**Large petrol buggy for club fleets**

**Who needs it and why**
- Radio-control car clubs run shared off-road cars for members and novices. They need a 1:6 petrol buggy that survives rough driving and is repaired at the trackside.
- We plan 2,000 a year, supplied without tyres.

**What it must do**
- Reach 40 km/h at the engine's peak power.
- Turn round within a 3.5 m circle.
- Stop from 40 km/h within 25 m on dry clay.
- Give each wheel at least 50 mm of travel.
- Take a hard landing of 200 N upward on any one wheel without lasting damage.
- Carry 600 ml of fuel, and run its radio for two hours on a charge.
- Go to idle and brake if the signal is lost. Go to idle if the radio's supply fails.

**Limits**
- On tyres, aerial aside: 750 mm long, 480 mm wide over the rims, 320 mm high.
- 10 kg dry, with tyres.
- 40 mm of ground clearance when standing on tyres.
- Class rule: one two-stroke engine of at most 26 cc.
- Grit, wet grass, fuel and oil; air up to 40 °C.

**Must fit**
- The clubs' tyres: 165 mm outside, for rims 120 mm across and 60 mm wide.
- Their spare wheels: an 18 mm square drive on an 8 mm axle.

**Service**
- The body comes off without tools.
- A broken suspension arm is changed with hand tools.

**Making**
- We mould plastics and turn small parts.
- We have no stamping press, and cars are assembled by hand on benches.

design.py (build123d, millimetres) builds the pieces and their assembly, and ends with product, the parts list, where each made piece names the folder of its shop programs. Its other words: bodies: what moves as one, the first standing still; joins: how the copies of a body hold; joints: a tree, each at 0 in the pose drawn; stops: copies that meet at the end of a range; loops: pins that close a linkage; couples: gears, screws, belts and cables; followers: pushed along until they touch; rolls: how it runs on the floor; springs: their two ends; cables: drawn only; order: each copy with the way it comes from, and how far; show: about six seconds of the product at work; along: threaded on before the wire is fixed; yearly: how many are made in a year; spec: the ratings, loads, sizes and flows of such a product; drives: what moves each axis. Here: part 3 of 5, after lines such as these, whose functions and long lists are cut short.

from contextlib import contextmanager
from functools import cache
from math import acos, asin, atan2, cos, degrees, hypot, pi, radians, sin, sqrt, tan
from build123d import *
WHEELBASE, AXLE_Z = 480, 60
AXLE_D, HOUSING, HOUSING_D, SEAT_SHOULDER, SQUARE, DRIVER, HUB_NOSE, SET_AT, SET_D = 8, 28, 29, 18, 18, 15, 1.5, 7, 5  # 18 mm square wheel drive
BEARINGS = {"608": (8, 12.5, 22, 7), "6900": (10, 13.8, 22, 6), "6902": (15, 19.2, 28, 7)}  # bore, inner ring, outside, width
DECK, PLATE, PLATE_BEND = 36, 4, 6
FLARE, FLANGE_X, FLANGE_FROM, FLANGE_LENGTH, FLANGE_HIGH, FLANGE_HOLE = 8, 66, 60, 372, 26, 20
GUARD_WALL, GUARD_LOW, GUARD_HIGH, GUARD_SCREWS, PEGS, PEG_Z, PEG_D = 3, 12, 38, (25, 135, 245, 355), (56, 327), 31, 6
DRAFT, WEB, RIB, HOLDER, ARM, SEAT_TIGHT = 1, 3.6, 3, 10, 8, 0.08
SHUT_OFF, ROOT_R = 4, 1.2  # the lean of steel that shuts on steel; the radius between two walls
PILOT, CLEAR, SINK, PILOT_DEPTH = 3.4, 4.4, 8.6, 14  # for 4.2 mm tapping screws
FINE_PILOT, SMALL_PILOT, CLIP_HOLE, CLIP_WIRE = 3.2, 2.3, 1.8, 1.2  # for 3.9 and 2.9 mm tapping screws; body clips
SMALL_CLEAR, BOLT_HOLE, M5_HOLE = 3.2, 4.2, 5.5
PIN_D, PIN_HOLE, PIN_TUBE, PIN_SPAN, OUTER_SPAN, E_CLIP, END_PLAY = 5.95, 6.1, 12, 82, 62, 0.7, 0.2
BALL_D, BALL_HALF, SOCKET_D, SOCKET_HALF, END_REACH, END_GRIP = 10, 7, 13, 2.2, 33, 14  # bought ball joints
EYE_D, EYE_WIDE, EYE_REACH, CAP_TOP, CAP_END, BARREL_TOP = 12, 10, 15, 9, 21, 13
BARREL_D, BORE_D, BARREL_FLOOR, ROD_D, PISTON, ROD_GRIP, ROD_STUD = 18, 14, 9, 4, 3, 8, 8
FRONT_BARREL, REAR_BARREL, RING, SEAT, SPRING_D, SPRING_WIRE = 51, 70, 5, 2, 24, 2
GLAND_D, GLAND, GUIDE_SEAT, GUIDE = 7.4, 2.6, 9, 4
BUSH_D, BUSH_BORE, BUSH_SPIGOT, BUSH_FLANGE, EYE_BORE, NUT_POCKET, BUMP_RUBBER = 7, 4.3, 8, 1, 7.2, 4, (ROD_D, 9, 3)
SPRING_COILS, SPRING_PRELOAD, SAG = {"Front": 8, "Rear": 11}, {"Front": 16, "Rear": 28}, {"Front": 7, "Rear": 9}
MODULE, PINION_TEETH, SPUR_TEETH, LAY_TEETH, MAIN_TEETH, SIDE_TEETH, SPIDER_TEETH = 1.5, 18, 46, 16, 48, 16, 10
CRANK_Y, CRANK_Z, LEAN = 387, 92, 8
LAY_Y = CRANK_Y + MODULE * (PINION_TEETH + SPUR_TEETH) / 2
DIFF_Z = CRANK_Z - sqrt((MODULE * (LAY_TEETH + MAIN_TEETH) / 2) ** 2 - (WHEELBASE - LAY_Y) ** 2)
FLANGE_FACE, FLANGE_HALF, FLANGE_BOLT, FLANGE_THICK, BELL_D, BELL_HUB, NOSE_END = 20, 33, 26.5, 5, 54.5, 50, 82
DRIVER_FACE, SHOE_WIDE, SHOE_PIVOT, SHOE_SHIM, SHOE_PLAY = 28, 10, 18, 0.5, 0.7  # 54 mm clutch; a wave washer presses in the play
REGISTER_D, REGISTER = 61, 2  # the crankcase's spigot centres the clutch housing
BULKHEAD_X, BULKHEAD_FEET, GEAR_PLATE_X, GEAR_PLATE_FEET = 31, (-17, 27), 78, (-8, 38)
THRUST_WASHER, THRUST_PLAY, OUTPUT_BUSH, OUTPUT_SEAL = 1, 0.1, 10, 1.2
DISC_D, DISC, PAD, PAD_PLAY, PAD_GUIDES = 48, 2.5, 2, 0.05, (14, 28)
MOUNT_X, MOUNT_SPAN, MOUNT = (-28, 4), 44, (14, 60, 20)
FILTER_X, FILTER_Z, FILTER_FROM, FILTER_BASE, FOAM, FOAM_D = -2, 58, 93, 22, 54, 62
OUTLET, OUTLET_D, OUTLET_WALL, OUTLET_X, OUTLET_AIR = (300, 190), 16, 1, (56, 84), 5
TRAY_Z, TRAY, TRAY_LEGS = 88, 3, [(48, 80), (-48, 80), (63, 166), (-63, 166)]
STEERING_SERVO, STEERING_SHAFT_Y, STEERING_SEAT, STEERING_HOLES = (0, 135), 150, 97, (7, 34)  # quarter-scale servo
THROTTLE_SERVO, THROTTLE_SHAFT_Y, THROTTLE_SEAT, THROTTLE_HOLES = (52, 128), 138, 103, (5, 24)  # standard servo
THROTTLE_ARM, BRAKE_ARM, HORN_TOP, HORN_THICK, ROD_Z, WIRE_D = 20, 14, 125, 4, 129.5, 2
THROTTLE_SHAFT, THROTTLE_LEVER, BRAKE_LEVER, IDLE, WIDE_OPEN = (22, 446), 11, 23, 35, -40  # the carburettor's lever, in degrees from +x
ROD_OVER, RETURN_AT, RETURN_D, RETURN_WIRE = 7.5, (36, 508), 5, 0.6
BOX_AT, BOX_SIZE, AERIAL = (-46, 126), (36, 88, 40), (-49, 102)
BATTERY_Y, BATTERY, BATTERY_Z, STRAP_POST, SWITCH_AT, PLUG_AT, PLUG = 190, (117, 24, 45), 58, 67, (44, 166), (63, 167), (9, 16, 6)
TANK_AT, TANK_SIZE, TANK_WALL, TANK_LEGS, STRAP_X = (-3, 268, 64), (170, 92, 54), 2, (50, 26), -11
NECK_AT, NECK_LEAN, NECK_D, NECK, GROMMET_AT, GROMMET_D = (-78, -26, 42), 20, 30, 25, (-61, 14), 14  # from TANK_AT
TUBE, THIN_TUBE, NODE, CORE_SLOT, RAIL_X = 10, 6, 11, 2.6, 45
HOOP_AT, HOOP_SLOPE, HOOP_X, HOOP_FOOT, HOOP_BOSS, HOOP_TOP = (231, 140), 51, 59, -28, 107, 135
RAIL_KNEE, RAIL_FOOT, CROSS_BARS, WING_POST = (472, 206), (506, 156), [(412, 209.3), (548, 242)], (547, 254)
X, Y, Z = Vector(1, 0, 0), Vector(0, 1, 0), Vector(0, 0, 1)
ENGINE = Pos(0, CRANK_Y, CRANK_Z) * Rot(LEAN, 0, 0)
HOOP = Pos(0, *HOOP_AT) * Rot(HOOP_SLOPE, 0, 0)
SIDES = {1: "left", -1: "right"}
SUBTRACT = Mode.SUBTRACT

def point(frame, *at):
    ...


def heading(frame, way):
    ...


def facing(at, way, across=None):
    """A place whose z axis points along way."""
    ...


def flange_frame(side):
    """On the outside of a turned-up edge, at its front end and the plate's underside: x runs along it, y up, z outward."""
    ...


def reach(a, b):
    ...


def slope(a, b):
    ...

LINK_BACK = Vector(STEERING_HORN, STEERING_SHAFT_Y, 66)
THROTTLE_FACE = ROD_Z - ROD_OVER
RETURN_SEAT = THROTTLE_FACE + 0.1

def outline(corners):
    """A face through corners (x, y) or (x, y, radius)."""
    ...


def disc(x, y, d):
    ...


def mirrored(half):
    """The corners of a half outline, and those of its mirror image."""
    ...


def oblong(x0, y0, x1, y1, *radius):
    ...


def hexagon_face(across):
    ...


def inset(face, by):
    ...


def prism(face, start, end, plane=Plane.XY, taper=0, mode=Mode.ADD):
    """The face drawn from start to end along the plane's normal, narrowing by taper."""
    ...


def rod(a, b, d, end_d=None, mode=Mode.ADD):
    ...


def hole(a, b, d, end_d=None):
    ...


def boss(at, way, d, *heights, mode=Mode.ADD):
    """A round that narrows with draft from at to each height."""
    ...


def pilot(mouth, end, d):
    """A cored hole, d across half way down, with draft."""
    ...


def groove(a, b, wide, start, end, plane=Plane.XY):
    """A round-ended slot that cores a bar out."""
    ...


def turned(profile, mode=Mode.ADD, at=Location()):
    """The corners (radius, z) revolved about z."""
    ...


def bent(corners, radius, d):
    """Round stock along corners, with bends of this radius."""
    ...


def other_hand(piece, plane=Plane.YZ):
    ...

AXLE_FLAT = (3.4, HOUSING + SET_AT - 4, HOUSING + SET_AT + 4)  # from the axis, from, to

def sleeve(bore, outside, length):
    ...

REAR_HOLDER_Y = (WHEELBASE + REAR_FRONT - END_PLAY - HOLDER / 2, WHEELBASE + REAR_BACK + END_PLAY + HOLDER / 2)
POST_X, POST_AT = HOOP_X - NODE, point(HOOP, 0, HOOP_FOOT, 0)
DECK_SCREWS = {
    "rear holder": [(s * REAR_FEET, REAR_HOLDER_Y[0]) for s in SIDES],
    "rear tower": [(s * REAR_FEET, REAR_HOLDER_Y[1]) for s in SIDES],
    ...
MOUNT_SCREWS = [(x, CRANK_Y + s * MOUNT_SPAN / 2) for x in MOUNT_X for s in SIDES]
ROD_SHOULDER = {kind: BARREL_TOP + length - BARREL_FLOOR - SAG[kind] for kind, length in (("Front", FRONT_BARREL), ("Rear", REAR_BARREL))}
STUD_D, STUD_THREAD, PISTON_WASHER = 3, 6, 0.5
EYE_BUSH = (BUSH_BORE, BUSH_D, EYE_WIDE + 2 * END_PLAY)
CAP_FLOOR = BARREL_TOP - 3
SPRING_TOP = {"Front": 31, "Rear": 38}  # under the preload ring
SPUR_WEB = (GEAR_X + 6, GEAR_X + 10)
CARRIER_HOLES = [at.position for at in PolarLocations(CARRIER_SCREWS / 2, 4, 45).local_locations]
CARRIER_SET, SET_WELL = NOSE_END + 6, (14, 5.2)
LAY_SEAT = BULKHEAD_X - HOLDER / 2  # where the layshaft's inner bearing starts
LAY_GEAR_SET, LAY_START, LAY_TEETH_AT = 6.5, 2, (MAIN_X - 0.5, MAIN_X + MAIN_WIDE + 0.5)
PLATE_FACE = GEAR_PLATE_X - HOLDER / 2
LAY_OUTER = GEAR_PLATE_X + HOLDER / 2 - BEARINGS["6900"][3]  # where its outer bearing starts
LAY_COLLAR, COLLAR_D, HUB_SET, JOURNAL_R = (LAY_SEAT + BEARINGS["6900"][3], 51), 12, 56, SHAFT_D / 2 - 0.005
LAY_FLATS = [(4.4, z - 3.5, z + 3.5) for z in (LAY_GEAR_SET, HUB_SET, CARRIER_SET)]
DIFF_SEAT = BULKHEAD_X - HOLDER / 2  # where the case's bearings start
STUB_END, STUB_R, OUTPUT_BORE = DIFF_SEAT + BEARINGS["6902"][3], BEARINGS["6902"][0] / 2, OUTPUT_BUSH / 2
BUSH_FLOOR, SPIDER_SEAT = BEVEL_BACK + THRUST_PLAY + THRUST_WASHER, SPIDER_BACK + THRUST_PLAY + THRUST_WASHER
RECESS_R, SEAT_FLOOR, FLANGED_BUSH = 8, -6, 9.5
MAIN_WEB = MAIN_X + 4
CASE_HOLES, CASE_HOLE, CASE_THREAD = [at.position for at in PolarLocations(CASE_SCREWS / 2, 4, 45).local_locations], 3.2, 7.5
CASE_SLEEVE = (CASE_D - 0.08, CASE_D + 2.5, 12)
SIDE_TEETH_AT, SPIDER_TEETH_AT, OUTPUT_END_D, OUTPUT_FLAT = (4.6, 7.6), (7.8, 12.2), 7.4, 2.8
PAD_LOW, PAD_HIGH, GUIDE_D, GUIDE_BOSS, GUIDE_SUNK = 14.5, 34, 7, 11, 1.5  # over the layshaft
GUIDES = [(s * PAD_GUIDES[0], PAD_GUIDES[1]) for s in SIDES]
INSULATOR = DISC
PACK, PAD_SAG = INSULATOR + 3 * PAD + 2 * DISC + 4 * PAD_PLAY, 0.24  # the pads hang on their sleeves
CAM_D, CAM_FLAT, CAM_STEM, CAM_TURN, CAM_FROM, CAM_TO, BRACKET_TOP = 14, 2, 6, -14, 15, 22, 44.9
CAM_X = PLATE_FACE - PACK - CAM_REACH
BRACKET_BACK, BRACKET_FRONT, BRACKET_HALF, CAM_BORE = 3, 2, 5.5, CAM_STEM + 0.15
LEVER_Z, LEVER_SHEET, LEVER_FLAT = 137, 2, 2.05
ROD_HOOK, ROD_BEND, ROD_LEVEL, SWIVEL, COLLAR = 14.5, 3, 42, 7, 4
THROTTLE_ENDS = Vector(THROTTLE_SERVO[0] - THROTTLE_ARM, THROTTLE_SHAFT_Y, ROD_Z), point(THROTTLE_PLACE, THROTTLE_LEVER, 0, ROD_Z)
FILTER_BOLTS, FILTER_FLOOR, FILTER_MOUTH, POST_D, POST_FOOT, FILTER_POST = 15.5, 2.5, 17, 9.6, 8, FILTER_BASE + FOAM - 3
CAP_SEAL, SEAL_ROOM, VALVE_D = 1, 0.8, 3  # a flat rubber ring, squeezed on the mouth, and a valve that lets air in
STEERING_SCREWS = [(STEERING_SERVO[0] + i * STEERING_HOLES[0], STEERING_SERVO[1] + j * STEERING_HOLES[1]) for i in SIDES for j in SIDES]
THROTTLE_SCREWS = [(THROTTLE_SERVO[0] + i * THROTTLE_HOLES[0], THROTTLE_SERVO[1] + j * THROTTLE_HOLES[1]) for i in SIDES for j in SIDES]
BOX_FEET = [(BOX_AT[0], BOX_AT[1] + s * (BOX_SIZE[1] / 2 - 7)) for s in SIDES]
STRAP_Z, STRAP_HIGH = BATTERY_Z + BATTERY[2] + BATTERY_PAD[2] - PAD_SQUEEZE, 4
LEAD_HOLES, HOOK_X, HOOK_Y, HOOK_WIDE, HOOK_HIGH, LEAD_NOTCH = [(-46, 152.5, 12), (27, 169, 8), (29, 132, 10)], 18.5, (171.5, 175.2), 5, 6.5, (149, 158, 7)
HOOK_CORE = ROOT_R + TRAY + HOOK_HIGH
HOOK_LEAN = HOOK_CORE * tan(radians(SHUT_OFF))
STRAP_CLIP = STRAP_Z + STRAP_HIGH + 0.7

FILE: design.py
WELL_WALL, WELL_CORNER = 2.2, 4.5
WELL = (BATTERY[0] + 2 + 2 * WELL_WALL, BATTERY[1] + 1 + 2 * WELL_WALL)


def around(at, wide, length, *radius):
    return oblong(at[0] - wide / 2, at[1] - length / 2, at[0] + wide / 2, at[1] + length / 2, *radius)


def hook_windows():
    """The core reaches through them to the hooks' undersides, and narrows on its way there."""
    half, under = HOOK_WIDE / 2 + HOOK_LEAN, Plane.XY.offset(TRAY_Z - TRAY - ROOT_R)
    return [Solid.extrude_taper(under * oblong(side * HOOK_X - half, HOOK_Y[0] - HOOK_LEAN, side * HOOK_X + half, HOOK_Y[1]), Z * HOOK_CORE, SHUT_OFF) for side in SIDES]


def battery_well(wall):
    """Its outside, or with wall the room in it."""
    with BuildPart() as part:
        prism(around((0, BATTERY_Y), WELL[0] - 2 * wall, WELL[1] - 2 * wall, WELL_CORNER - wall), TRAY_Z, BATTERY_Z - WELL_WALL + wall, taper=0.7)
        fillet(part.faces().sort_by(Axis.Z)[0].edges(), ROOT_R + WELL_WALL - wall)
    return part.part


def make_radio_tray():
    under = TRAY_Z - TRAY
    openings = [around(STEERING_SERVO, 31, 61), around(THROTTLE_SERVO, 21, 41), around(SWITCH_AT, 19.2, 12.9), *(disc(*at) for at in LEAD_HOLES)]
    with BuildPart() as part:
        edge = outline([(-66, 72, 5), (-20, 68, 4), (-15, 94, 4), (33, 94, 4), (36, 68, 4), (62, 72, 5), (75, 205, 5), (-75, 205, 5)])
        prism(inset(edge, -2 * ROOT_R), under, TRAY_Z)
        add(battery_well(0))
        fillet(part.faces().filter_by(Plane.XY).sort_by(Axis.Z)[1].inner_wires()[0].edges(), ROOT_R)
        prism(Face(edge.outer_wire(), [face.outer_wire() for face in openings]), DECK, TRAY_Z, mode=Mode.INTERSECT)
        add(battery_well(WELL_WALL), mode=SUBTRACT)
        for x, y in TRAY_LEGS:
            boss((x, y, under), Z, 10.5, DECK - under)
            pilot((x, y, DECK), (x, y, DECK + PILOT_DEPTH), PILOT)
            hole((x, y, TRAY_Z), (x, y, DECK + PILOT_DEPTH + 2), 6.4, 5.2)
        for screws, seat in ((STEERING_SCREWS, STEERING_SEAT), (THROTTLE_SCREWS, THROTTLE_SEAT)):
            for x, y in screws:
                boss((x, y, TRAY_Z), Z, 6.6, seat - TRAY_Z)
                pilot((x, y, seat), (x, y, under), SMALL_PILOT)
        for x, y in BOX_FEET:
            boss((x, y, under), Z, 6.6, -6)
            pilot((x, y, TRAY_Z), (x, y, under - 6), SMALL_PILOT)
        for side, window in zip(SIDES, hook_windows()):
            prism(oblong(side * HOOK_X - HOOK_WIDE / 2, HOOK_Y[0] - 2.6, side * HOOK_X + HOOK_WIDE / 2, HOOK_Y[1] - HOOK_LEAN), TRAY_Z, TRAY_Z + HOOK_HIGH + 2, taper=DRAFT)
            add(window, mode=SUBTRACT)
            boss((side * STRAP_POST, BATTERY_Y, TRAY_Z), Z, PEG_D, STRAP_Z + 9 - TRAY_Z)
            hole((side * STRAP_POST - 5, BATTERY_Y, STRAP_CLIP), (side * STRAP_POST + 5, BATTERY_Y, STRAP_CLIP), CLIP_HOLE)
    return part.part


def make_battery_strap():
    with BuildPart() as part:
        prism(oblong(-STRAP_POST - 7, -10, STRAP_POST + 7, 10, 5), 0, STRAP_HIGH, taper=DRAFT)
        for side in SIDES:
            hole((side * STRAP_POST, 0, 0), (side * STRAP_POST, 0, STRAP_HIGH), PEG_D + 0.1)
            for y in (-5.5, 0, 5.5):
                prism(around((side * 35, y), 40, 3.2, 1), STRAP_HIGH, 2, taper=DRAFT, mode=SUBTRACT)
    return part.part


AERIAL_D, AERIAL_TOP, AERIAL_RINGS, BOX_SEAM = 4.5, 50, [(11, 42), (9.5, 45), (8, 48)], 12


def box_form(wall):
    wide, length, high = BOX_SIZE[0] / 2 - wall, BOX_SIZE[1] / 2 - wall, BOX_SIZE[2] - wall
    with BuildPart() as part:
        prism(oblong(-wide, -length, wide, length), 0, high, taper=1.5)
        prism(outline(mirrored([(60, -1), (60, 6 - 1.4 * wall), (26 - 0.4 * wall, high, 10 - wall)])), -30, 30, Plane.YZ, mode=Mode.INTERSECT)
        fillet(part.edges().filter_by(Axis.X).group_by(Axis.Z)[1], 6 - wall)
        fillet([edge for edge in part.edges() if edge.center().Z > 1 and abs(edge.center().X) > 1], 5 - wall)
    return part.part


def make_receiver_box():
    """From the middle of its rim."""
    aerial = Vector(AERIAL[0] - BOX_AT[0], AERIAL[1] - BOX_AT[1])
    wells = [Vector(0, y - BOX_AT[1]) for _, y in BOX_FEET]
    with BuildPart() as room:
        add(box_form(2))
        for at in wells:
            rod(at, at + Z * BOX_SIZE[2], 10.4, 11.8, SUBTRACT)
    with BuildPart() as part:
        add(box_form(0))
        prism(around((0, 0), BOX_SIZE[0] + 1.2, BOX_SIZE[1] + 1.2, 5.6), 0, BOX_SEAM, taper=1.5)
        for d, top in AERIAL_RINGS:
            boss(aerial + Z * 30, Z, d, top - 30)
        add(room.part, mode=SUBTRACT)
        for at in wells:
            hole(at + Z * 2, at + Z * BOX_SIZE[2], 6.4, 7.7)
            hole(at, at + Z * 2, SMALL_CLEAR)
        pilot(aerial + Z * AERIAL_TOP, aerial + Z * 30, AERIAL_D + 0.1)
        prism(oblong(BOX_SIZE[0] / 2 - 4, LEAD_NOTCH[0] - BOX_AT[1], BOX_SIZE[0] / 2 + 2, LEAD_NOTCH[1] - BOX_AT[1]), 0, LEAD_NOTCH[2], taper=SHUT_OFF, mode=SUBTRACT)
    return part.part


HOOP_LEG = [(HOOP_X, HOOP_FOOT), (HOOP_X - 2, 72), (RAIL_X, HOOP_BOSS), (33, HOOP_TOP)]
PLUG_SCREW = RAIL_X + 7  # the seat of the screw that keeps a rail in the hoop
HOOP_BAR = [(HOOP_X - 0.5, 0), (20, 0), (0, 11)]


def cored(corners, clear=(7, 7), depth=1.5, plane=Plane.XY):
    """A slot from the hidden side along a bar, which stays clear of its ends."""
    corners = [Vector(*c) for c in corners]
    corners[0], corners[-1] = (a + (b - a).normalized() * by for a, b, by in ((corners[0], corners[1], clear[0]), (corners[-1], corners[-2], clear[1])))
    for k, (a, b) in enumerate(zip(corners, corners[1:])):
        groove(tuple(a), tuple(b), CORE_SLOT + 0.2 * (k % 2), -NODE / 2 - 1, depth, plane)


def make_cage_hoop():
    """In its own plane, z forward and up."""
    with BuildPart() as part:
        bent(mirrored([HOOP_LEG[0], HOOP_LEG[1], (RAIL_X - 1.5, HOOP_BOSS + 5), HOOP_LEG[3]]), 14, TUBE)
        bent(mirrored(HOOP_BAR), 9, TUBE - 1.5)
        for side in SIDES:
            rod((side * (HOOP_X - NODE / 2), HOOP_FOOT, 0), (side * (HOOP_X + NODE / 2), HOOP_FOOT, 0), NODE + 0.5)
            boss((side * RAIL_X, HOOP_BOSS, 0), Z, NODE + 0.5, 6, -6)
            rod((side * RAIL_X, HOOP_BOSS, 0), (side * PLUG_SCREW, HOOP_BOSS, 0), 7)
            boss((side * (HOOP_X - 0.5), 0, 0), Z, NODE + 0.5, 6, -6)
        boss((0, 9.5, 0), Z, NODE, 6, -6)
        for side in SIDES:
            for corners in ([HOOP_LEG[0], HOOP_BAR[0]], [HOOP_BAR[0], *HOOP_LEG[1:3]], HOOP_BAR):
                cored([(side * x, y) for x, y in corners], (5, 5))
            hole((side * (HOOP_X - NODE), HOOP_FOOT, 0), (side * (HOOP_X + NODE), HOOP_FOOT, 0), CLEAR)
            hole((side * RAIL_X, HOOP_BOSS, -7), (side * RAIL_X, HOOP_BOSS, 7), THIN_TUBE + 0.1)
            hole((side * RAIL_X, HOOP_BOSS, 0), (side * PLUG_SCREW, HOOP_BOSS, 0), SMALL_CLEAR)
            hole((side * (HOOP_X - 0.5), 0, -7), (side * (HOOP_X - 0.5), 0, 7), CLEAR)
        hole((0, 9.5, -7), (0, 9.5, 7), CLEAR)
        cored(mirrored([HOOP_LEG[2], (35.5, HOOP_TOP - 6), (27, HOOP_TOP)]), (5, 5))
    return part.part


def make_cage_post():
    """From the deck."""
    high = POST_AT.Z - DECK
    with BuildPart() as part:
        rod((0, 0, 0), (0, 0, high), TUBE)
        rod((-NODE / 2, 0, high), (NODE / 2, 0, high), NODE + 0.5)
        for way in (1, -1):
            groove((0, PILOT_DEPTH + 3), (0, high - 6), CORE_SLOT + 0.6, way * NODE / 2, way * 1.2, Plane.YZ)
        hole((0, 0, 0), (0, 0, PILOT_DEPTH), PILOT)
        hole((-NODE, 0, high), (NODE, 0, high), PILOT)
    return part.part


RAIL_STUB = [tuple(point(HOOP, 0, HOOP_BOSS, z))[1:] for z in (-6, -12, -17)]  # its face, the rail's start, its end
TAIL_TUBE, TAIL_STRUT = [(518, 238), (579, 246)], [RAIL_FOOT, (527, 200), (529, 239.4)]
RAIL_SCREW = 15.5
TAIL_BRACES = [[RAIL_KNEE, (528, 222)], [TAIL_STRUT[1], (567, 244.4)]]


def make_left_cage_side():
    """In YZ about its middle, in the car's y and z."""
    on = lambda c: Vector(0, *c)
    tower = REAR_HOLDER_Y[1] - HOLDER / 2
    with BuildPart() as part:
        rod(on(RAIL_STUB[0]), on(RAIL_STUB[2]), NODE)
        rod(on(RAIL_STUB[0]), point(HOOP, 0, HOOP_BOSS, 5), THIN_TUBE)
        bent([on(RAIL_STUB[1]), on(RAIL_KNEE), on(RAIL_FOOT)], 20, TUBE)
        bent([on(c) for c in TAIL_STRUT], 20, TUBE - 1)
        rod(on(TAIL_TUBE[0]), on(TAIL_TUBE[1]), TUBE)
        for a, b in TAIL_BRACES:
            rod(on(a) - Z * (a == RAIL_KNEE) * 2, on(b), THIN_TUBE)
        rod(on((RAIL_FOOT[0] - 8, RAIL_FOOT[1])), on((tower, RAIL_FOOT[1])), NODE)
        rod(on(CROSS_BARS[1]), on((CROSS_BARS[1][0], WING_POST[1] + 5)), PEG_D)
        with Locations(*(on(c) for c in TAIL_TUBE)):
            Sphere(TUBE / 2 + 0.2, rotation=(0, 90, 0))
        for at in CROSS_BARS:
            boss(on(at), X, NODE + 1, NODE / 2, -NODE / 2)
        for corners, clear in (([*RAIL_STUB[:2], CROSS_BARS[0]], (3, 5)), ([CROSS_BARS[0], RAIL_KNEE], (5, 2)), ([RAIL_KNEE, RAIL_FOOT], (5, 7)), (TAIL_STRUT[:2], (8, 2)), (TAIL_STRUT[1:], (3, 5)), ([TAIL_TUBE[0], CROSS_BARS[1]], (0, 5)), ([CROSS_BARS[1], TAIL_TUBE[1]], (5, 0))):
            cored(corners, clear, plane=Plane.YZ)
        for at in CROSS_BARS:
            hole(on(at) - X * NODE, on(at) + X * NODE, CLEAR)
        hole(point(HOOP, -NODE, HOOP_BOSS, 0), point(HOOP, NODE, HOOP_BOSS, 0), SMALL_PILOT)
        hole(on((tower, RAIL_FOOT[1])), on((tower - RAIL_SCREW, RAIL_FOOT[1])), PILOT)
        hole((-NODE, CROSS_BARS[1][0], WING_POST[1]), (NODE, CROSS_BARS[1][0], WING_POST[1]), CLIP_HOLE)
    return part.part


def make_right_cage_side():
    return other_hand(make_left_cage_side())


def make_cross_bar():
    half = RAIL_X - NODE / 2
    with BuildPart() as part:
        rod((-half, 0, 0), (half, 0, 0), TUBE)
        cored([(-half, 0), (half, 0)], (PILOT_DEPTH + 4, PILOT_DEPTH + 4))
        for side in SIDES:
            hole((side * half, 0, 0), (side * (half - PILOT_DEPTH - 1), 0, 0), PILOT)
    return part.part


# Bought pieces


def hexagon(across, start, end, mode=Mode.ADD):
    prism(hexagon_face(across), start, end, mode=mode)


def screw(head, d, length, tip, key, top):
    """head: its profile from the shank outward and up to the axis; key: a hexagon's size, or a cross recess if negative."""
    with BuildPart() as part:
        turned([(0, -length), (tip[0], -length), (d / 2, tip[1] - length), *head])
        if key > 0:
            hexagon(key, top - 0.5 * d, top, SUBTRACT)
        else:
            prism(outline([c for turn in ((1, 0), (0, 1), (-1, 0), (0, -1)) for u, v in ((-key, -0.4), (-key, 0.4), (0.4, 0.4)) for c in [(u * turn[0] - v * turn[1], u * turn[1] + v * turn[0])]]), top - 0.4 * d, top, mode=SUBTRACT)
    return part.part


KEY = {3: 2.5, 4: 3, 5: 4, 6: 5}


def cap_screw(d, length):
    r = {3: 2.75, 4: 3.5, 5: 4.25}[d]
    return screw([(d / 2, 0), (r, 0), (r, 0.9 * d), (r - 0.1 * d, d), (0, d)], d, length, (0.38 * d, 0.12 * d), KEY[d], d)


def button_screw(d, length):
    r = 0.95 * d
    return screw([(d / 2, 0), (r, 0), (r, 0.1 * d), (0.8 * r, 0.36 * d), (0.42 * r, 0.55 * d), (0, 0.55 * d)], d, length, (0.39 * d, 0.11 * d), KEY[d - 1], 0.55 * d)


def sunk_screw(d, length):
    return screw([(d / 2, -0.62 * d), (1.12 * d, 0), (0, 0)], d, length, (0.4 * d, 0.1 * d), KEY[d - 1], 0)


def tapping_screw(d, length):
    r, high = 0.95 * d, 0.83 * d
    return screw([(d / 2, 0), (r, 0), (r, 0.58 * high), (0.65 * r, high), (0, high)], d, length, (0.1 * d, 0.8 * d), -0.45 * d, high)


def sunk_tapping_screw(length):
    return screw([(2.1, 2.1 - SINK / 2), (SINK / 2, 0), (0, 0)], 4.2, length, (0.4, 3), -2, 0)


def set_screw(d, length):
    return screw([(d / 2, 0), (0, 0)], d, length, (0.38 * d, 0.12 * d), d / 2, 0)


def nut(d, across, high, collar=0):
    with BuildPart() as part:
        hexagon(across, 0, high)
        if collar:
            rod((0, 0, high), (0, 0, high + collar), 0.94 * across, 0.8 * across)
        hole((0, 0, 0), (0, 0, high + collar), d)
    return part.part


def e_clip():
    with BuildPart() as part:
        add(sleeve(5, 11, E_CLIP))
        prism(outline([(0, -2.05), (6, -3), (6, 3), (0, 2.05)]), 0, E_CLIP, mode=SUBTRACT)
    return part.part


def inner_ring(name):
    bore, inner, _, wide = BEARINGS[name]
    return sleeve(bore, inner, wide)


def outer_ring(name):
    _, inner, outside, wide = BEARINGS[name]
    return sleeve(inner + 0.6, outside, wide)


def o_ring(bore, cord):
    """At its free size: the gland squeezes it by 15 to 17%."""
    with BuildPart() as part:
        Torus((bore + cord) / 2, cord / 2)
    return part.part


def output_bush(length, flange=0):
    with BuildPart() as part:
        add(sleeve(AXLE_D + 0.05, OUTPUT_BUSH, length))
        if flange:
            add(sleeve(AXLE_D + 0.05, flange, THRUST_WASHER))
    return part.part


def diaphragm():
    """At its free size: the cap squeezes its rim by 14%. It gives way to the oil that the rod displaces."""
    with BuildPart() as part:
        turned([(6.2, 0), (8.4, 0), (8.4, 3.5), (6.8, 3.5), (6.6, 7, 2.4), (0, 7), (0, 6.4), (6, 6.4, 1.8)])
    return part.part


def pivot_ball():
    with BuildPart() as part:
        Sphere(BALL_D / 2)
        rod((0, 0, -BALL_HALF), (0, 0, BALL_HALF), 6)
        hole((0, 0, -BALL_HALF), (0, 0, BALL_HALF), 4.05)
    return part.part


def ball_socket():
    with BuildPart() as part:
        Cylinder(SOCKET_D / 2, 2 * SOCKET_HALF)
        Sphere(BALL_D / 2 + 0.04, mode=SUBTRACT)
    return part.part


def ball_end():
    with BuildPart() as part:
        Cylinder(7.3, 2 * SOCKET_HALF)
        prism(outline([(2, -6.9), (20, -5), (20, 5), (2, 6.9)]), -SOCKET_HALF, SOCKET_HALF)
        turned([(0, 9), (2, 9), (5.6, 18), (5.6, END_REACH, 0.6), (0, END_REACH)], at=Rot(0, 90, 0))
        for way in (1, -1):
            prism(oblong(10, -2.2, 17, 2.2, 1), way * SOCKET_HALF, way * 7, mode=SUBTRACT)
        hole((END_REACH, 0, 0), (END_REACH - END_GRIP, 0, 0), 6)
        Sphere(BALL_D / 2 + 0.04, mode=SUBTRACT)
    return part.part


def body_clip():
    """Its straight leg runs along x through a peg on z."""
    with BuildPart() as part:
        bent([(-13, 0), (13, 0), (17, -3.5), (22.5, -1), (22.5, 5), (17, 7.5), (11, 2), (6, 2), (0, 3.7), (-6, 2), (-11, 4)], 2.2, CLIP_WIRE)
    return part.part


def collar():
    with BuildPart() as part:
        Cylinder(3.5, COLLAR)
        hole((0, 0, -COLLAR), (0, 0, COLLAR), WIRE_D + 0.05)
        hole((0, 0, 0), (4, 0, 0), 3)
    return part.part


SWIVEL_SEAT = HORN_TOP - HORN_THICK - 0.1 - ROD_Z  # its nut is drawn against this shoulder


def swivel():
    """About its cross hole, which lies along x."""
    with BuildPart() as part:
        prism(around((0, 0), SWIVEL, SWIVEL, 1), SWIVEL_SEAT + HORN_THICK + 0.2, SWIVEL / 2)
        turned([(0, 0), (2, 0), (2, SWIVEL_SEAT), (1.5, SWIVEL_SEAT), (1.5, SWIVEL_SEAT - 4.6), (1.1, SWIVEL_SEAT - 5), (0, SWIVEL_SEAT - 5)])
        hole(-X * SWIVEL, X * SWIVEL, WIRE_D + 0.1)
    return part.part


def block(x0, y0, z0, x1, y1, z1, *radius, mode=Mode.ADD):
    prism(oblong(x0, y0, x1, y1, *radius), z0, z1, mode=mode)


STOP_BUTTON = facing((-55, 43, 49), (0, 36, 19))
CYLINDER_X, PLUG_Z, INTAKE_FACE, CARB_FROM, SILENCER_BOLTS = -7, 112, 31, 56, [(-26, 72), (12, 72)]
PLUG_BOSS, STARTER = 22, [(-75, 48, 36), (-95, 42, 28), (-103, 30, 16)]  # the starter's housing: x, half width, corner
UPRIGHT_ENGINE = Rot(-LEAN, 0, 0)  # undoes the lean
ENGINE_FOOT = DECK + MOUNT[2] - CRANK_Z


def engine_block():
    """Crankcase and finned cylinder, in the leaning frame."""
    with BuildPart() as case:
        rod((-40, 0, 0), (FLANGE_FACE, 0, 0), 62)
        prism(oblong(-FLANGE_HALF, -FLANGE_HALF, FLANGE_HALF, FLANGE_HALF, 6.5), 8, FLANGE_FACE, Plane.YZ)
        turned([(28, FLANGE_FACE), (REGISTER_D / 2 - 0.02, FLANGE_FACE), (REGISTER_D / 2 - 0.02, FLANGE_FACE + REGISTER - 0.5), (REGISTER_D / 2 - 0.5, FLANGE_FACE + REGISTER), (28, FLANGE_FACE + REGISTER)], at=Rot(0, 90, 0))
        block(-36, -29, ENGINE_FOOT, 12, 29, -15, 3)
        for x, y in MOUNT_SCREWS:
            hole((x, y - CRANK_Y, ENGINE_FOOT), (x, y - CRANK_Y, ENGINE_FOOT + 13), 5)
        for i in SIDES:
            for j in SIDES:
                hole((8, i * FLANGE_BOLT, j * FLANGE_BOLT), (FLANGE_FACE, i * FLANGE_BOLT, j * FLANGE_BOLT), 5)
    with BuildPart() as part:
        add(UPRIGHT_ENGINE * case.part)
        rod((CYLINDER_X, 0, 20), (CYLINDER_X, 0, PLUG_Z - 4), 44)
        rod((CYLINDER_X, 0, 20), (CYLINDER_X, 0, PLUG_Z), PLUG_BOSS)
        extrude([Plane.XY.offset(z) * around((CYLINDER_X, 0), 62, 58, 12) for z in range(50, 108, 7)], 2, Z)
        block(FILTER_X - 15, 15, FILTER_Z - 13, FILTER_X + 15, INTAKE_FACE, FILTER_Z + 13, 3)
        block(-32, -41, 63, 18, -15, 81, 3)
        for x, z in SILENCER_BOLTS:
            hole((x, -41, z), (x, -28, z), 5)
        hole((-40, 0, 0), (FLANGE_FACE, 0, 0), 12.1)
    return part.part


def engine_cover():
    """Fan housing, cylinder shroud and recoil starter."""
    head = tapping_screw(4.2, 6)
    fan = outline([(-53, -53, 48), (53, -53, 48), (53, 30, 40), (34, 66, 30), (30, 108, 10), (-38, 108, 10), (-40, 62, 30), (-53, 28, 40)])
    with BuildPart() as part:
        prism(fan, -40, -76, Plane.YZ)
        prism(outline([(-80, -60), (-30, -60), (-30, 120), (-60, 120), (-66, 84, 20), (-80, 56, 20)]), -60, 60, Plane.XZ, mode=Mode.INTERSECT)
        add(Solid.make_loft([Plane.YZ.offset(x) * around((0, 0), 2 * half, 2 * half, corner).outer_wire() for x, half, corner in STARTER], ruled=True))
        prism(outline([(-41, 44), (-38.6, 44), (-38.6, 109), (27, 109, 3), (27, 98), (29, 98), (29, 112, 5), (-41, 112, 4)]), -33, 38, Plane.XZ)
        prism(oblong(-40, 84, 29, 110), -33, -31, Plane.XZ)
        prism(oblong(-40, 84, 29, 110), 36, 38, Plane.XZ)
        hole((CYLINDER_X, 0, 100), (CYLINDER_X, 0, 113), PLUG_BOSS + 0.2)
        rod((-90, 30, 6), (-90, 56, 6), 15)
        hole(point(STOP_BUTTON, 0, 0, -8), point(STOP_BUTTON, 0, 0, 5), 12)
        for k in range(-3, 4):
            prism(oblong(-94, 7.5 * k - 2.8, -80, 7.5 * k + 2.8, 1), 33, 50, mode=SUBTRACT)
        for k in range(-5, 6):
            prism(oblong(-93, 4.5 * k - 1.2, -81, 4.5 * k + 1.2), 35, 50, Plane.XZ, mode=SUBTRACT)
        for y, z in ((i * 33, j * 33) for i in SIDES for j in SIDES):
            hole((-86, y, z), (-103, y, z), 10)
        for x, y, z in [*((-86, i * 33, j * 33) for i in SIDES for j in SIDES), (-62, 22, 101), (-62, -30, 101)]:
            add(facing((x, y, z), -X) * head)
    return part.part


def starter_handle():
    with BuildPart() as part:
        rod((-90, 56, 6), (-90, 70, 6), 14, 11)
        prism(around((-94, 3), 15, 56, 7), -80, -67, Plane.XZ)
    return part.part


def spark_plug():
    with BuildPart() as part:
        hexagon(16, PLUG_Z, PLUG_Z + 8)
        turned([(0, PLUG_Z + 8), (7, PLUG_Z + 8), (7, PLUG_Z + 11, 1), (5.3, PLUG_Z + 12), (5.3, PLUG_Z + 20), (0, PLUG_Z + 20)])
    return part.part


def plug_cap():
    with BuildPart() as part:
        turned([(0, PLUG_Z + 20), (7.8, PLUG_Z + 20), (7.8, PLUG_Z + 27), (7.2, PLUG_Z + 28), (7.2, PLUG_Z + 44, 4), (0, PLUG_Z + 44)])
        rod((0, 0, PLUG_Z + 36), (0, -25, PLUG_Z + 32), 13, 9)
    return part.part


THROTTLE_HALF = 3.5


def carburettor():
    """In the leaning frame; a lug under it carries the throttle shaft and its two stops."""
    x, y = THROTTLE_SHAFT
    with BuildPart() as lug:
        rod((x, y, THROTTLE_FACE + 0.1), (x, y, 160), 9)
        block(8, y - 1, 144, x, y + 7, 160)
        block(x - 2, y - 9, ROD_Z - 2, x + 2, y + 9, ROD_Z + 2)
        for side, angle in ((1, IDLE), (-1, WIDE_OPEN)):
            at = y + side * (THROTTLE_HALF + 1.5) / cos(radians(angle))
            rod((x, at, THROTTLE_FACE - LEVER_SHEET), (x, at, ROD_Z), 3)
    with BuildPart() as part:
        block(FILTER_X - 20, CARB_FROM, FILTER_Z - 16, FILTER_X + 20, FILTER_FROM, FILTER_Z + 16, 4)
        block(FILTER_X - 17, CARB_FROM + 3, FILTER_Z - 21, FILTER_X + 17, FILTER_FROM - 3, FILTER_Z + 22, 5)
        add(ENGINE.inverse() * lug.part)
        for along in (68, 80):
            rod((FILTER_X - 20, along, FILTER_Z + 6), (FILTER_X - 30, along, FILTER_Z + 6), 5)
            block(FILTER_X - 31, along - 0.5, FILTER_Z + 3, FILTER_X - 28.5, along + 0.5, FILTER_Z + 9, mode=SUBTRACT)
        rod((FILTER_X - 20, 77, FILTER_Z - 7), (FILTER_X - 33, 77, FILTER_Z - 7), 6.5)
        block(FILTER_X - 15, 63, FILTER_Z + 22, FILTER_X - 7, 76, FILTER_Z + 28, 2)
        for at in GridLocations(28, 24, 2, 2).local_locations:
            corner = at.position + (FILTER_X, (CARB_FROM + FILTER_FROM) / 2, FILTER_Z + 22)
            rod(corner, corner + Z * 1.8, 4.2)
        for side in SIDES:
            hole((FILTER_X + side * FILTER_BOLTS, FILTER_FROM, FILTER_Z), (FILTER_X + side * FILTER_BOLTS, FILTER_FROM - 12, FILTER_Z), 5)
        hole((FILTER_X, FILTER_FROM, FILTER_Z), (FILTER_X, FILTER_FROM - 12, FILTER_Z), 16)
        hole(*(point(ENGINE.inverse(), x, y, z) for z in (THROTTLE_FACE, 156)), 4.1)
    return part.part


def insulator():
    """Between the cylinder and the carburettor."""
    with BuildPart() as part:
        block(FILTER_X - 15, INTAKE_FACE, FILTER_Z - 13, FILTER_X + 15, CARB_FROM, FILTER_Z + 13, 3)
    return part.part


def primer_bulb():
    with BuildPart() as part:
        turned([(0, 0), (9.5, 0), (9.5, 2), (8, 2), (8, 15, 7.5), (0, 15)])
    return part.part


def throttle_lever():
    under = THROTTLE_FACE - LEVER_SHEET
    with BuildPart() as part:
        block(-THROTTLE_HALF, -THROTTLE_HALF, under, THROTTLE_LEVER + THROTTLE_HALF, THROTTLE_HALF, THROTTLE_FACE, 3.4)
        rod((0, 0, under), (0, 0, 155.9), 4)
        hole((THROTTLE_LEVER, 0, 0), (THROTTLE_LEVER, 0, THROTTLE_FACE), WIRE_D + 0.2)
    return part.part


def crankshaft():
    """With the clutch driver, along z."""
    with BuildPart() as part:
        rod((0, 0, -39.9), (0, 0, FLANGE_FACE + 1), 12)
        prism(around((0, 0), 2 * SHOE_PIVOT + 14, 16, 7.5), FLANGE_FACE + 0.1, DRIVER_FACE)
        for side in SIDES:
            hole((side * SHOE_PIVOT, 0, FLANGE_FACE), (side * SHOE_PIVOT, 0, DRIVER_FACE), 6)
    return part.part


SHOE_X, SHOE_HOOK, SHOE_BOSS, SHOE_HEEL, SHOULDER_D, SHOULDER_THREAD = DRIVER_FACE + SHOE_SHIM, 15, 7.5, 8.5, 8, 7
SHOE_LIFT = degrees(asin((SHOE_HEEL - SHOE_BOSS) / (2 * SHOE_PIVOT)))  # at idle each heel lies on the other shoe's boss, and the linings stand 0.5 off the bell


def shoulder_bolt():
    """From the shoulder, which is tightened onto the driver and leaves the shoe free."""
    head = SHOE_SHIM + SHOE_WIDE + SHOE_PLAY
    with BuildPart() as part:
        turned([(0, -SHOULDER_THREAD), (2.3, -SHOULDER_THREAD), (3, 0.7 - SHOULDER_THREAD), (3, 0), (SHOULDER_D / 2, 0), (SHOULDER_D / 2, head), (0, head)])
        hexagon(13, head, head + 3)
    return part.part


def wave_washer():
    """As fitted between the shoe and the bolt's head, where it presses with 20 N."""
    r, strip, bite = 8, 0.3, 0.1
    with BuildPart() as part:
        with BuildSketch(Plane.XZ):
            with BuildLine():
                for up in (0, strip):
                    ThreePointArc((-r, up - bite), (0, SHOE_PLAY - strip + up), (r, up - bite))
                for side in SIDES:
                    Line((side * r, -bite), (side * r, strip - bite))
            make_face()
        extrude(amount=r, both=True)
        add(Pos(0, 0, -bite) * sleeve(SHOULDER_D + 0.4, 2 * r - 0.1, 1), mode=Mode.INTERSECT)
    return part.part

def clutch_shoe():
    with BuildPart() as part:
        with BuildSketch(Plane.XY.offset(SHOE_X)):
            Circle(BELL_D / 2 - 0.02)
            add(outline([(30, 8.5), (30, 30), (-23, 30), (-23, SHOE_HEEL), (-10, SHOE_HEEL), (-6, 11), (6, 11), (10, 3), (SHOE_PIVOT, 3)]), mode=Mode.INTERSECT)
            with Locations((SHOE_PIVOT, 0)):
                Circle(SHOE_BOSS)
                Circle(SHOULDER_D / 2 + 0.05, mode=SUBTRACT)
            with Locations((0, SHOE_HOOK)):
                Circle(1.5, mode=SUBTRACT)
        extrude(amount=SHOE_WIDE)
    return part.part


def clutch_spring():
    with BuildPart() as part:
        rod((0, -9, SHOE_X + 5), (0, 9, SHOE_X + 5), 9)
        for side in SIDES:
            bent([(0, side * 7, SHOE_X + 7), (0, side * 9.6, SHOE_X + SHOE_WIDE + 1.1), (0, side * (SHOE_HOOK - 0.5), SHOE_X + SHOE_WIDE + 1.1), (0, side * (SHOE_HOOK - 0.5), SHOE_X + 4)], 1.2, 2)
    return part.part


SILENCER_SEAT, SILENCER_X, SILENCER_SEAM, SILENCER_TOP = -72, (-33, 24), -73, 126


def silencer():
    """In the leaning frame: two pressings with a seam, and a stub for the outlet."""
    left, right = SILENCER_X[::-1]
    stub = [point(ENGINE.inverse(), x, *OUTLET) for x in (left - 6, OUTLET_X[0], OUTLET_X[0] + 6)]
    with BuildPart() as part:
        prism(outline([(-41, 40, 7), (-58, 40, 7), (-80, 66, 12), (-89, 102, 30), (-88, SILENCER_TOP, 10), (-66, SILENCER_TOP, 10), (-58, 100, 8), (-41, 90, 7)]), right, left, Plane.YZ)
        fillet(part.edges().filter_by(lambda e: min(abs(e.center().X - x) for x in SILENCER_X) < 0.01), 4)
        prism(oblong(right - 1.5, 82, left + 1.5, SILENCER_TOP + 1, 6), -SILENCER_SEAM - 0.8, -SILENCER_SEAM + 0.8, Plane.XZ)
        rod(stub[0], stub[2], OUTLET_D + 2)
        for x, z in SILENCER_BOLTS:
            hole((x, -41, z), (x, SILENCER_SEAT, z), 5.5)
            hole((x, SILENCER_SEAT, z), (x, -95, z), 11)
        hole(stub[0], stub[2], OUTLET_D - 2 * OUTLET_WALL)
        hole(stub[1], stub[2], OUTLET_D)
    return part.part


def outlet_pipe():
    """Welded into the silencer."""
    return sleeve(OUTLET_D - 2 * OUTLET_WALL, OUTLET_D, OUTLET_X[1] - OUTLET_X[0])


def filter_foam():
    """It is drawn 2 into the base's rings, which it seals on."""
    with BuildPart() as part:
        flutes = [((FOAM_D / 2 + 0.8 * (-1) ** k - 0.4) * cos(k * pi / 16), (FOAM_D / 2 + 0.8 * (-1) ** k - 0.4) * sin(k * pi / 16), 3) for k in range(32)]
        prism(Face(outline(flutes).outer_wire(), [Wire.make_circle(18)]), FILTER_BASE - 3.5, FILTER_POST + 3)
    return part.part


def grommet():
    """At its free size: the tank's hole squeezes it onto the hoses."""
    neck = GROMMET_D / 2 + 0.4
    with BuildPart() as part:
        turned([(0, -5), (neck, -5), (neck + 1, -TANK_WALL), (neck, -TANK_WALL), (neck, 0), (13, 0), (12, 2.5), (0, 2.5)])
        for side in SIDES:
            hole((side * 3, 0, -5), (side * 3, 0, 3), 5)
    return part.part


def vent_valve():
    """A duckbill, from the mouth of the tank's neck."""
    neck = VALVE_D / 2 + 0.15
    with BuildPart() as part:
        turned([(0, -4), (1, -4), (neck + 0.5, SEAL_ROOM), (neck, SEAL_ROOM), (neck, 3), (2.5, 3), (2.5, 3.6), (0.6, 3.6), (0.6, -2), (0, -3.6)])
    return part.part


PICK_UP = 16


def fuel_filter():
    """The weight at the end of the feed hose."""
    with BuildPart() as part:
        turned([(0, 0), (5.5, 0, 1), (5.5, PICK_UP, 2), (0, PICK_UP)])
    return part.part


def servo_case(wide, length, holes, shaft, below, above):
    """About the middle of its flange's seat; the output is at the end above."""
    with BuildPart() as part:
        block(-wide / 2, -length / 2, -below, wide / 2, length / 2, above - 3, 1.5)
        block(-wide / 2 + 0.5, -holes[1] - 3.5, 0, wide / 2 - 0.5, holes[1] + 3.5, 3, 2)
        rod((0, shaft, 0), (0, shaft, above), wide - 4)
        hole((0, shaft, above), (0, shaft, above - 6), 6.1)
        for at in GridLocations(2 * holes[0], 2 * holes[1], 2, 2).local_locations:
            hole(at.position, at.position + Z * 3, 3.4)
    return part.part


HORN_HIGH, SPLINE, SPLINE_THREAD = 8, 6.5, 8
STEERING_HEAD = STEERING_SEAT + 3 - (LINK_BACK.Z + BALL_HALF + HORN_HIGH)
THROTTLE_HEAD = HORN_TOP - THROTTLE_SEAT - HORN_HIGH


def servo_shaft():
    """From the case's top."""
    with BuildPart() as part:
        rod((0, 0, -5.9), (0, 0, SPLINE), 6)
        hole((0, 0, SPLINE), (0, 0, SPLINE - SPLINE_THREAD), 3)
    return part.part


def servo_horn(arms, holes, d, thick):
    with BuildPart() as part:
        rod((0, 0, 0.2), (0, 0, HORN_HIGH), 11)
        prism(oblong(arms[0], -4.5, arms[1], 4.5, 4), HORN_HIGH - thick, HORN_HIGH)
        hole((0, 0, 0), (0, 0, SPLINE), 6)
        hole((0, 0, 0), (0, 0, HORN_HIGH), SMALL_CLEAR)
        for x in holes:
            hole((x, 0, 0), (x, 0, HORN_HIGH), d)
    return part.part


def box_unit(size, radius):
    with BuildPart() as part:
        prism(around((0, 0), *size[:2], radius), 0, size[2])
    return part.part


def battery():
    """Five upright cells in a shrink sleeve, which rounds their rims."""
    with BuildPart() as part:
        add(box_unit(BATTERY, 10))
        fillet(part.edges().filter_by(Plane.XY), 1.5)
    return part.part


RECEIVER, SOCKETS, SERVO_PLUG, PLUG_SUNK = (25, 40, 14), [(x, 14) for x in (-5, 0, 5)], (2.7, 8, 14), 7  # steering, throttle, supply
PLUG_TOPS = [Vector(*BOX_AT, TRAY_Z + RECEIVER[2] - PLUG_SUNK + SERVO_PLUG[2]) + at for at in SOCKETS]
RELAY, RELAY_AT = (18, 24, 12), (29, 112)  # between the servos; its leads go down through the tray behind it


def receiver():
    with BuildPart() as part:
        add(box_unit(RECEIVER, 2))
        for at in SOCKETS:
            prism(around(at, SERVO_PLUG[0] - 0.04, SERVO_PLUG[1], 0.5), RECEIVER[2] - PLUG_SUNK, RECEIVER[2], mode=SUBTRACT)  # the socket grips its plug
    return part.part


RETURN_ENDS = Vector(*tuple(THROTTLE_ENDS[1])[:2], RETURN_SEAT + RETURN_WIRE / 2), Vector(*RETURN_AT, RETURN_SEAT + RETURN_WIRE / 2)


def return_spring():
    """Along x, from the throttle rod's hook to the screw on the tower: 6 N at idle, 9 N wide open."""
    length, r = (RETURN_ENDS[1] - RETURN_ENDS[0]).length, (RETURN_D - RETURN_WIRE) / 2
    with BuildPart() as part:
        add(Rot(0, 90, 0) * Pos(0, 0, 8) * sleeve(RETURN_D - 2 * RETURN_WIRE, RETURN_D, length - 16))
        for at, way, held in ((0, 1, WIRE_D), (length, -1, 2.9)):
            far = -(held + RETURN_WIRE) / 2 - 0.02
            bent([(at + way * u, way * v) for u, v in ((9, r - 0.1), (far, r - 0.1), (far, -r), (far + 2 * r, -r), (far + 2 * r, 0.8))], r - 0.15, RETURN_WIRE)
    return part.part


def rocker_switch():
    with BuildPart() as part:
        block(-9.5, -6.35, -11, 9.5, 6.35, 0)
        block(-3.9, -2.4, -17.1, 3.9, 2.4, -11)
        block(-10.5, -7.5, 0, 10.5, 7.5, 2)
        prism(outline([(-8.3, 2), (8.3, 2), (8.3, 5.1), (-8.3, 3)]), -5, 5, Plane.XZ)
    return part.part


def drive_pin():
    with BuildPart() as part:
        turned([(0, 0), (1.2, 0), (1.5, 0.3), (1.5, 15.7), (1.2, 16), (0, 16)])
    return part.part


def stop_button():
    with BuildPart() as part:
        turned([(0, -8), (6, -8), (6, 3), (4, 3), (4, 7, 1.5), (0, 7)])
    return part.part


# The assembly, in the order in which it is built

PLACES, BODIES, JOINS, ORDER, GROUPS = {}, {"chassis": []}, [], [], []
JOINTS, LOOPS, STOPS, SPRINGS, FOLLOWERS, STEPS = [], [], [], [], [], [ORDER]


def way_in(way, travel):
    """travel: the millimetres along way, or a list of moves from its place outward."""
    return {"path": travel} if isinstance(travel, list) else {"from": way, "travel": travel}


def fit(piece, body, place, way=None, travel=30, on=None, how="press"):
    """One copy, which comes from way (its own z if None), or with the copy before it if travel is 0; on: what it is joined to."""
    PLACES.setdefault(piece, []).append(place)
    name = f"{piece}-{len(PLACES[piece])}"
    BODIES.setdefault(body, []).append(name)
    if travel:
        STEPS[-1].append({"put": [name], **way_in(way or heading(place, Z), travel)})
    else:
        STEPS[-1][-1]["put"].append(name)
    if on:
        JOINS.append([name, on, how])
    return name


@contextmanager
def aside(name, way, travel):
    """What is fitted within is built on the bench, and then brought in as one."""
    STEPS.append([])
    yield
    GROUPS.append({"group": name, "steps": STEPS.pop()})
    STEPS[-1].append({"put": [f"@{name}"], **way_in(way, travel)})


def fasten(piece, body, at, way, travel=45):
    """Screws into metal go in with thread lock."""
    return fit(piece, body, facing(at, way), way, travel)


def joint(name, kind, on, moves, at, axis, **words):
    JOINTS.append({"name": name, "type": kind, "on": on, "moves": moves, "at": at, "axis": axis, **words})


def loop(first, second, at, **words):
    LOOPS.append({"between": [first, second], "at": at, **words})


def bearing(size, place, way, turns, stands, housing=None, shaft=None, travel=40):
    outer = fit(f"Outer ring {size}", stands, place, way, travel, housing)
    return outer, fit(f"Inner ring {size}", turns, place, travel=0, on=shaft)


def bolt_down(group):
    for x, y in DECK_SCREWS[group]:
        fasten("Chassis screw", "chassis", (x, y, DECK - PLATE), -Z)


def pin_and_clips(piece, body, middle, way, span, outward):
    fit(piece, body, facing(middle, way), way, span + 10)
    for end in SIDES:
        fit("E-clip", body, facing(middle + way * end * (span / 2 + END_PLAY + 0.1), way * end, -outward), outward, 15)


def link(name, piece, ends, axes, ball_bodies, first_end="Ball end"):
    """A threaded rod with a ball end on each side; the balls belong to what the link joins."""
    way = (ends[1] - ends[0]).normalized()
    fit(piece, name, facing((ends[0] + ends[1]) / 2, way), travel=20)
    for end, at, axis, inward, body in zip((first_end, "Ball end"), ends, axes, (way, -way), ball_bodies):
        fit(end, name, facing(at, axis - inward * axis.dot(inward), inward), -inward, 20)
        fit(end.replace("Ball end", "End ball").replace("ball end", "end ball"), body, facing(at, axis), travel=0)


def damper(name, kind, top, foot, pin_axis, arm, length, barrel_length):
    """A coil-over damper between its two eyes; returns the two ends of its stroke, each with the copies that meet there."""
    down, upper, lower = (foot - top).normalized(), f"{name} damper", f"{name} damper rod"
    at = lambda z: facing(top + down * z, down, pin_axis.cross(down))
    end, shoulder, rubber_at = BARREL_TOP + barrel_length, ROD_SHOULDER[kind], length - EYE_REACH - 1.5 - BUMP_RUBBER[2]
    with aside(upper, -down, 40):
        tube = fit(f"{kind} barrel", upper, at(0))
        fit("Rod seal", upper, at(end - BARREL_FLOOR + GUIDE + GLAND / 2), -down, barrel_length + 5)
        guide = fit("Rod guide", upper, at(end - BARREL_FLOOR), -down, barrel_length + 5, tube)
        with aside(lower, -down, length):
            rod_copy = fit(f"{kind} damper rod", lower, at(shoulder))
            washer = fit("Piston washer", lower, at(shoulder - PISTON_WASHER), -down, 12)
            fit("Piston", lower, at(shoulder - PISTON_WASHER - PISTON), -down, 12)
            fasten("Small nut", lower, top + down * (shoulder - PISTON_WASHER - PISTON), -down, 12)
        fit("Preload ring", upper, at(SPRING_TOP[kind] - RING), -down, 25)
        fit("Diaphragm", upper, at(CAP_FLOOR), -down, 15)
        fit("Damper cap", upper, at(0), -down, 15)
        rubber = fit("Bump rubber", lower, at(rubber_at), down, 15, rod_copy)
        coil = fit(f"{kind} spring", lower, at(SPRING_TOP[kind]), down, length)
        fit("Damper foot", lower, facing(foot, pin_axis.cross(down), -down), down, 15)
        fit("Eye bush", arm, facing(foot - pin_axis * EYE_BUSH[2] / 2, pin_axis), travel=15)
    joint(upper, "hinge", "chassis", upper, top, pin_axis)
    joint(f"{name} stroke", "slide", upper, lower, top + down * end, -down, range=[-SAG[kind], rubber_at - end])
    loop(arm, lower, foot, axis=pin_axis)
    SPRINGS.append({"copy": coil, "from": [upper, top + down * SPRING_TOP[kind]], "to": [lower, foot - down * EYE_REACH]})
    return [(-SAG[kind], [washer, guide]), (rubber_at - end, [rubber, tube])]


def damper_top(bolt, top, back, tower):
    """tower: from the eye to the tower's middle, along back."""
    flange = top - back * EYE_BUSH[2] / 2
    fit("Pivot bush", "chassis", facing(flange, -back), travel=25)
    fit("Lock nut", "chassis", facing(top + back * (tower + HOLDER / 2 - NUT_POCKET), back, X), travel=10)
    fasten(bolt, "chassis", flange - back * BUSH_FLANGE, -back, 50)


def arm_travel(pin, foot, top, stroke):
    """The degrees through which an arm rises while its damper shuts by stroke."""
    a, b = reach(pin, foot), reach(pin, top)
    angle = lambda c: degrees(acos((a * a + b * b - c * c) / (2 * a * b)))
    return angle(reach(foot, top)) - angle(reach(foot, top) - stroke)


def sprung_arm(arm, at, axis, linkage, ends):
    """It stands between its spring and the ground; the damper ends its droop and its rise."""
    angles = [arm_travel(*linkage, stroke) for stroke, _ in ends]
    joint(arm, "hinge", "chassis", arm, at, axis, range=angles, holds_by="load", lifted=True)
    STOPS.extend({"joint": arm, "at": angle, "between": pair} for angle, (_, pair) in zip(angles, ends))


def set_screws(body, place, flats, *travels):
    for side, travel in zip(SIDES, travels):
        fasten("Set screw", body, point(place, side * (flats + 5), 0, 0), heading(place, X * side), travel)


def hub(name, carrier, housing, axle_piece, start, out, across):
    """Bearings, axle and square driver in a knuckle or upright; returns the axle."""
    wheel, at = f"{name} wheel", lambda z: facing(start + out * z, out, across)
    wide = BEARINGS["608"][3]
    bearing("608", at(0), -out, wheel, carrier, housing)
    axle = fit(axle_piece, wheel, at(0), -out, 70)
    fit("Bearing spacer", wheel, at(wide), out, 60)
    bearing("608", at(HOUSING - wide), out, wheel, carrier, housing)
    fit("Wheel driver", wheel, at(HOUSING), out, 40)
    set_screws(wheel, at(HOUSING + SET_AT), AXLE_FLAT[0], 12, 12)
    joint(wheel, "hinge", carrier, wheel, start + out * HOUSING / 2, X)
    WHEELS.append((wheel, at(HOUSING + DRIVER), out))
    return axle


def meshed(teeth, mate, mate_turn, toward):
    """The turn at which a gear's teeth stand in its mate's gaps; toward: from the gear to its mate."""
    return toward - (0.5 - (toward + 180 - mate_turn) * mate / 360) % 1 * 360 / teeth


def across_car(y, z, turn=0):
    """A place on a shaft that lies across the car."""
    return facing((0, y, z), X, Y) * Rot(0, 0, turn)


WHEELS, NAMES = [], {}
LAY_TURN = meshed(LAY_TEETH, MAIN_TEETH, 0, slope((LAY_Y, CRANK_Z), (WHEELBASE, DIFF_Z))) + 3 * 360 / LAY_TEETH
DIFF, LAY = across_car(WHEELBASE, DIFF_Z), across_car(LAY_Y, CRANK_Z, LAY_TURN)
CRANK, BELL_AT = across_car(CRANK_Y, CRANK_Z), across_car(CRANK_Y, CRANK_Z, meshed(PINION_TEETH, SPUR_TEETH, LAY_TURN, 0))


def build_chassis():
    fit("Chassis plate", "chassis", Location())
    fit("Rear holder", "chassis", Pos(0, REAR_HOLDER_Y[0], 0))
    bolt_down("rear holder")


def build_guards():
    for side, hand in SIDES.items():
        frame = flange_frame(side)
        NAMES[hand + " guard"] = fit(f"{hand.title()} guard", "chassis", frame)
        for along in GUARD_SCREWS:
            fasten("Guard screw", "chassis", point(frame, side * along, FLANGE_HOLE, GUARD_WALL), heading(frame, Z), 15)


def lay_set_screws(x):
    set_screws("layshaft", LAY * Pos(0, 0, x), LAY_FLATS[0][0], 25, 25)


def build_layshaft():
    """With its brake and spur, on the gear plate."""
    on_shaft = lambda x, turn=LAY: turn * Pos(0, 0, x)
    level, cam = facing((0, LAY_Y, CRANK_Z - PAD_SAG), X, Y), Pos(CAM_X, LAY_Y, CRANK_Z)
    with aside("gear plate", X, 40):
        gear_plate = fit("Gear plate", "chassis", Pos(GEAR_PLATE_X, CRANK_Y, 0))
        bearing("6900", on_shaft(LAY_OUTER), X, "layshaft", "chassis", gear_plate)
        with aside("layshaft", -X, 40):
            fit("Layshaft", "layshaft", LAY)
            fit("Brake hub", "layshaft", on_shaft(LAY_OUTER) * Rot(180, 0, 0), X, 55)
        for y, z in GUIDES:
            fit("Guide sleeve", "chassis", facing((PLATE_FACE + GUIDE_SUNK, LAY_Y + y, CRANK_Z + z), -X))
        x = PLATE_FACE - INSULATOR
        fit("Pad insulator", "chassis", on_shaft(x, level), -X)
        for k in range(5):
            x -= DISC if k % 2 else PAD
            fit("Brake disc", "layshaft", on_shaft(x), -X, 75) if k % 2 else fit("Brake pad", "chassis", on_shaft(x, level), -X)
            x -= PAD_PLAY
        lay_set_screws(HUB_SET)
        with aside("brake", -X, 30):
            fit("Brake bracket", "chassis", cam)
            fit("Brake cam", "brake cam", cam * Rot(0, 0, CAM_TURN), -Z, 40)
            fit("Brake lever", "brake cam", Pos(CAM_X, LAY_Y, LEVER_Z))
            fasten("Lock nut", "brake cam", (CAM_X, LAY_Y, LEVER_Z + LEVER_SHEET), Z)
        for y, z in GUIDES:
            fasten("Guide screw", "chassis", point(cam, -BRACKET_BACK, y, z), -X)
        fit("Spur carrier", "layshaft", LAY)
        lay_set_screws(CARRIER_SET)
        fit("Spur", "layshaft", LAY)
        for at in CARRIER_HOLES:
            fasten("Spur screw", "layshaft", point(LAY, at + Z * SPUR_WEB[1]), X)
    fit("Layshaft gear", "layshaft", LAY, -X, 30)
    lay_set_screws(LAY_GEAR_SET)
    joint("layshaft", "hinge", "chassis", "layshaft", point(LAY, 0, 0, LAY_SEAT), X)


def build_differential():
    centre, outer = DIFF.position, {}
    def output(side, stub):
        body, out = f"{SIDES[side]} output", X * side
        outer[side], _ = bearing("6902", facing(centre + out * DIFF_SEAT, out), out, "differential", "chassis", shaft=stub)
        along = lambda z: facing(centre + out * z, out)
        fit("Flanged bush", "differential", along(BUSH_FLOOR - THRUST_WASHER), -out, 35, stub)
        fit("Output seal", "differential", along((BUSH_FLOOR - THRUST_WASHER + FLANGED_BUSH + STUB_END - OUTPUT_BUSH) / 2), out, 20)
        fit("Output bush", "differential", along(STUB_END - OUTPUT_BUSH), out, 20, stub)
        fit("Output cup", body, facing(centre + out * (STUB_END + 0.1), -out, Y), out, 40)
        NAMES[body] = fit("Side gear", body, facing(centre, out, Y), -out, 35)
        fit("E-clip", body, facing(centre + out * SIDE_TEETH_AT[0], -out, -Y), travel=[Y * 9, -out * 35])
        joint(body, "hinge", "differential", body, centre + out * DIFF_SEAT, X)
    joint("differential", "hinge", "chassis", "differential", centre, X)
    with aside("differential", Z, 90):
        case = fit("Differential case", "differential", DIFF)
        output(-1, case)
        for way, body in ((Y, "rear spider"), (-Y, "front spider")):
            fit("Spider washer", "differential", facing(centre + way * (SPIDER_SEAT - THRUST_WASHER), way), X, 30)
            NAMES[body] = fit("Spider gear", body, facing(centre, way, Z), X, 30)
            joint(body, "hinge", "differential", body, centre + way * SPIDER_TEETH_AT[1], Y)
        fit("Cross shaft", "differential", facing(centre, Y), Y, 55)
        fit("Case sleeve", "differential", DIFF * Pos(0, 0, -CASE_SLEEVE[2] / 2), -X, 65, case)
        with aside("main gear", X, 30):
            output(1, fit("Main gear", "differential", DIFF))
        for at in CASE_HOLES:
            fasten("Case screw", "differential", point(DIFF, at + Z * MAIN_WEB), X)
        fit("Right bulkhead", "chassis", Pos(-BULKHEAD_X, WHEELBASE, 0), -X, 40, outer[-1])
        with aside("left bulkhead", X, 40):
            left = fit("Left bulkhead", "chassis", Pos(BULKHEAD_X, WHEELBASE, 0), on=outer[1])
            bearing("6900", LAY * Pos(0, 0, LAY_SEAT), -X, "layshaft", "chassis", left)
            build_layshaft()
    bolt_down("bulkheads")
    bolt_down("gear plate")
    fit("Rear tower", "chassis", Pos(0, REAR_HOLDER_Y[1], 0), Y)
    bolt_down("rear tower")
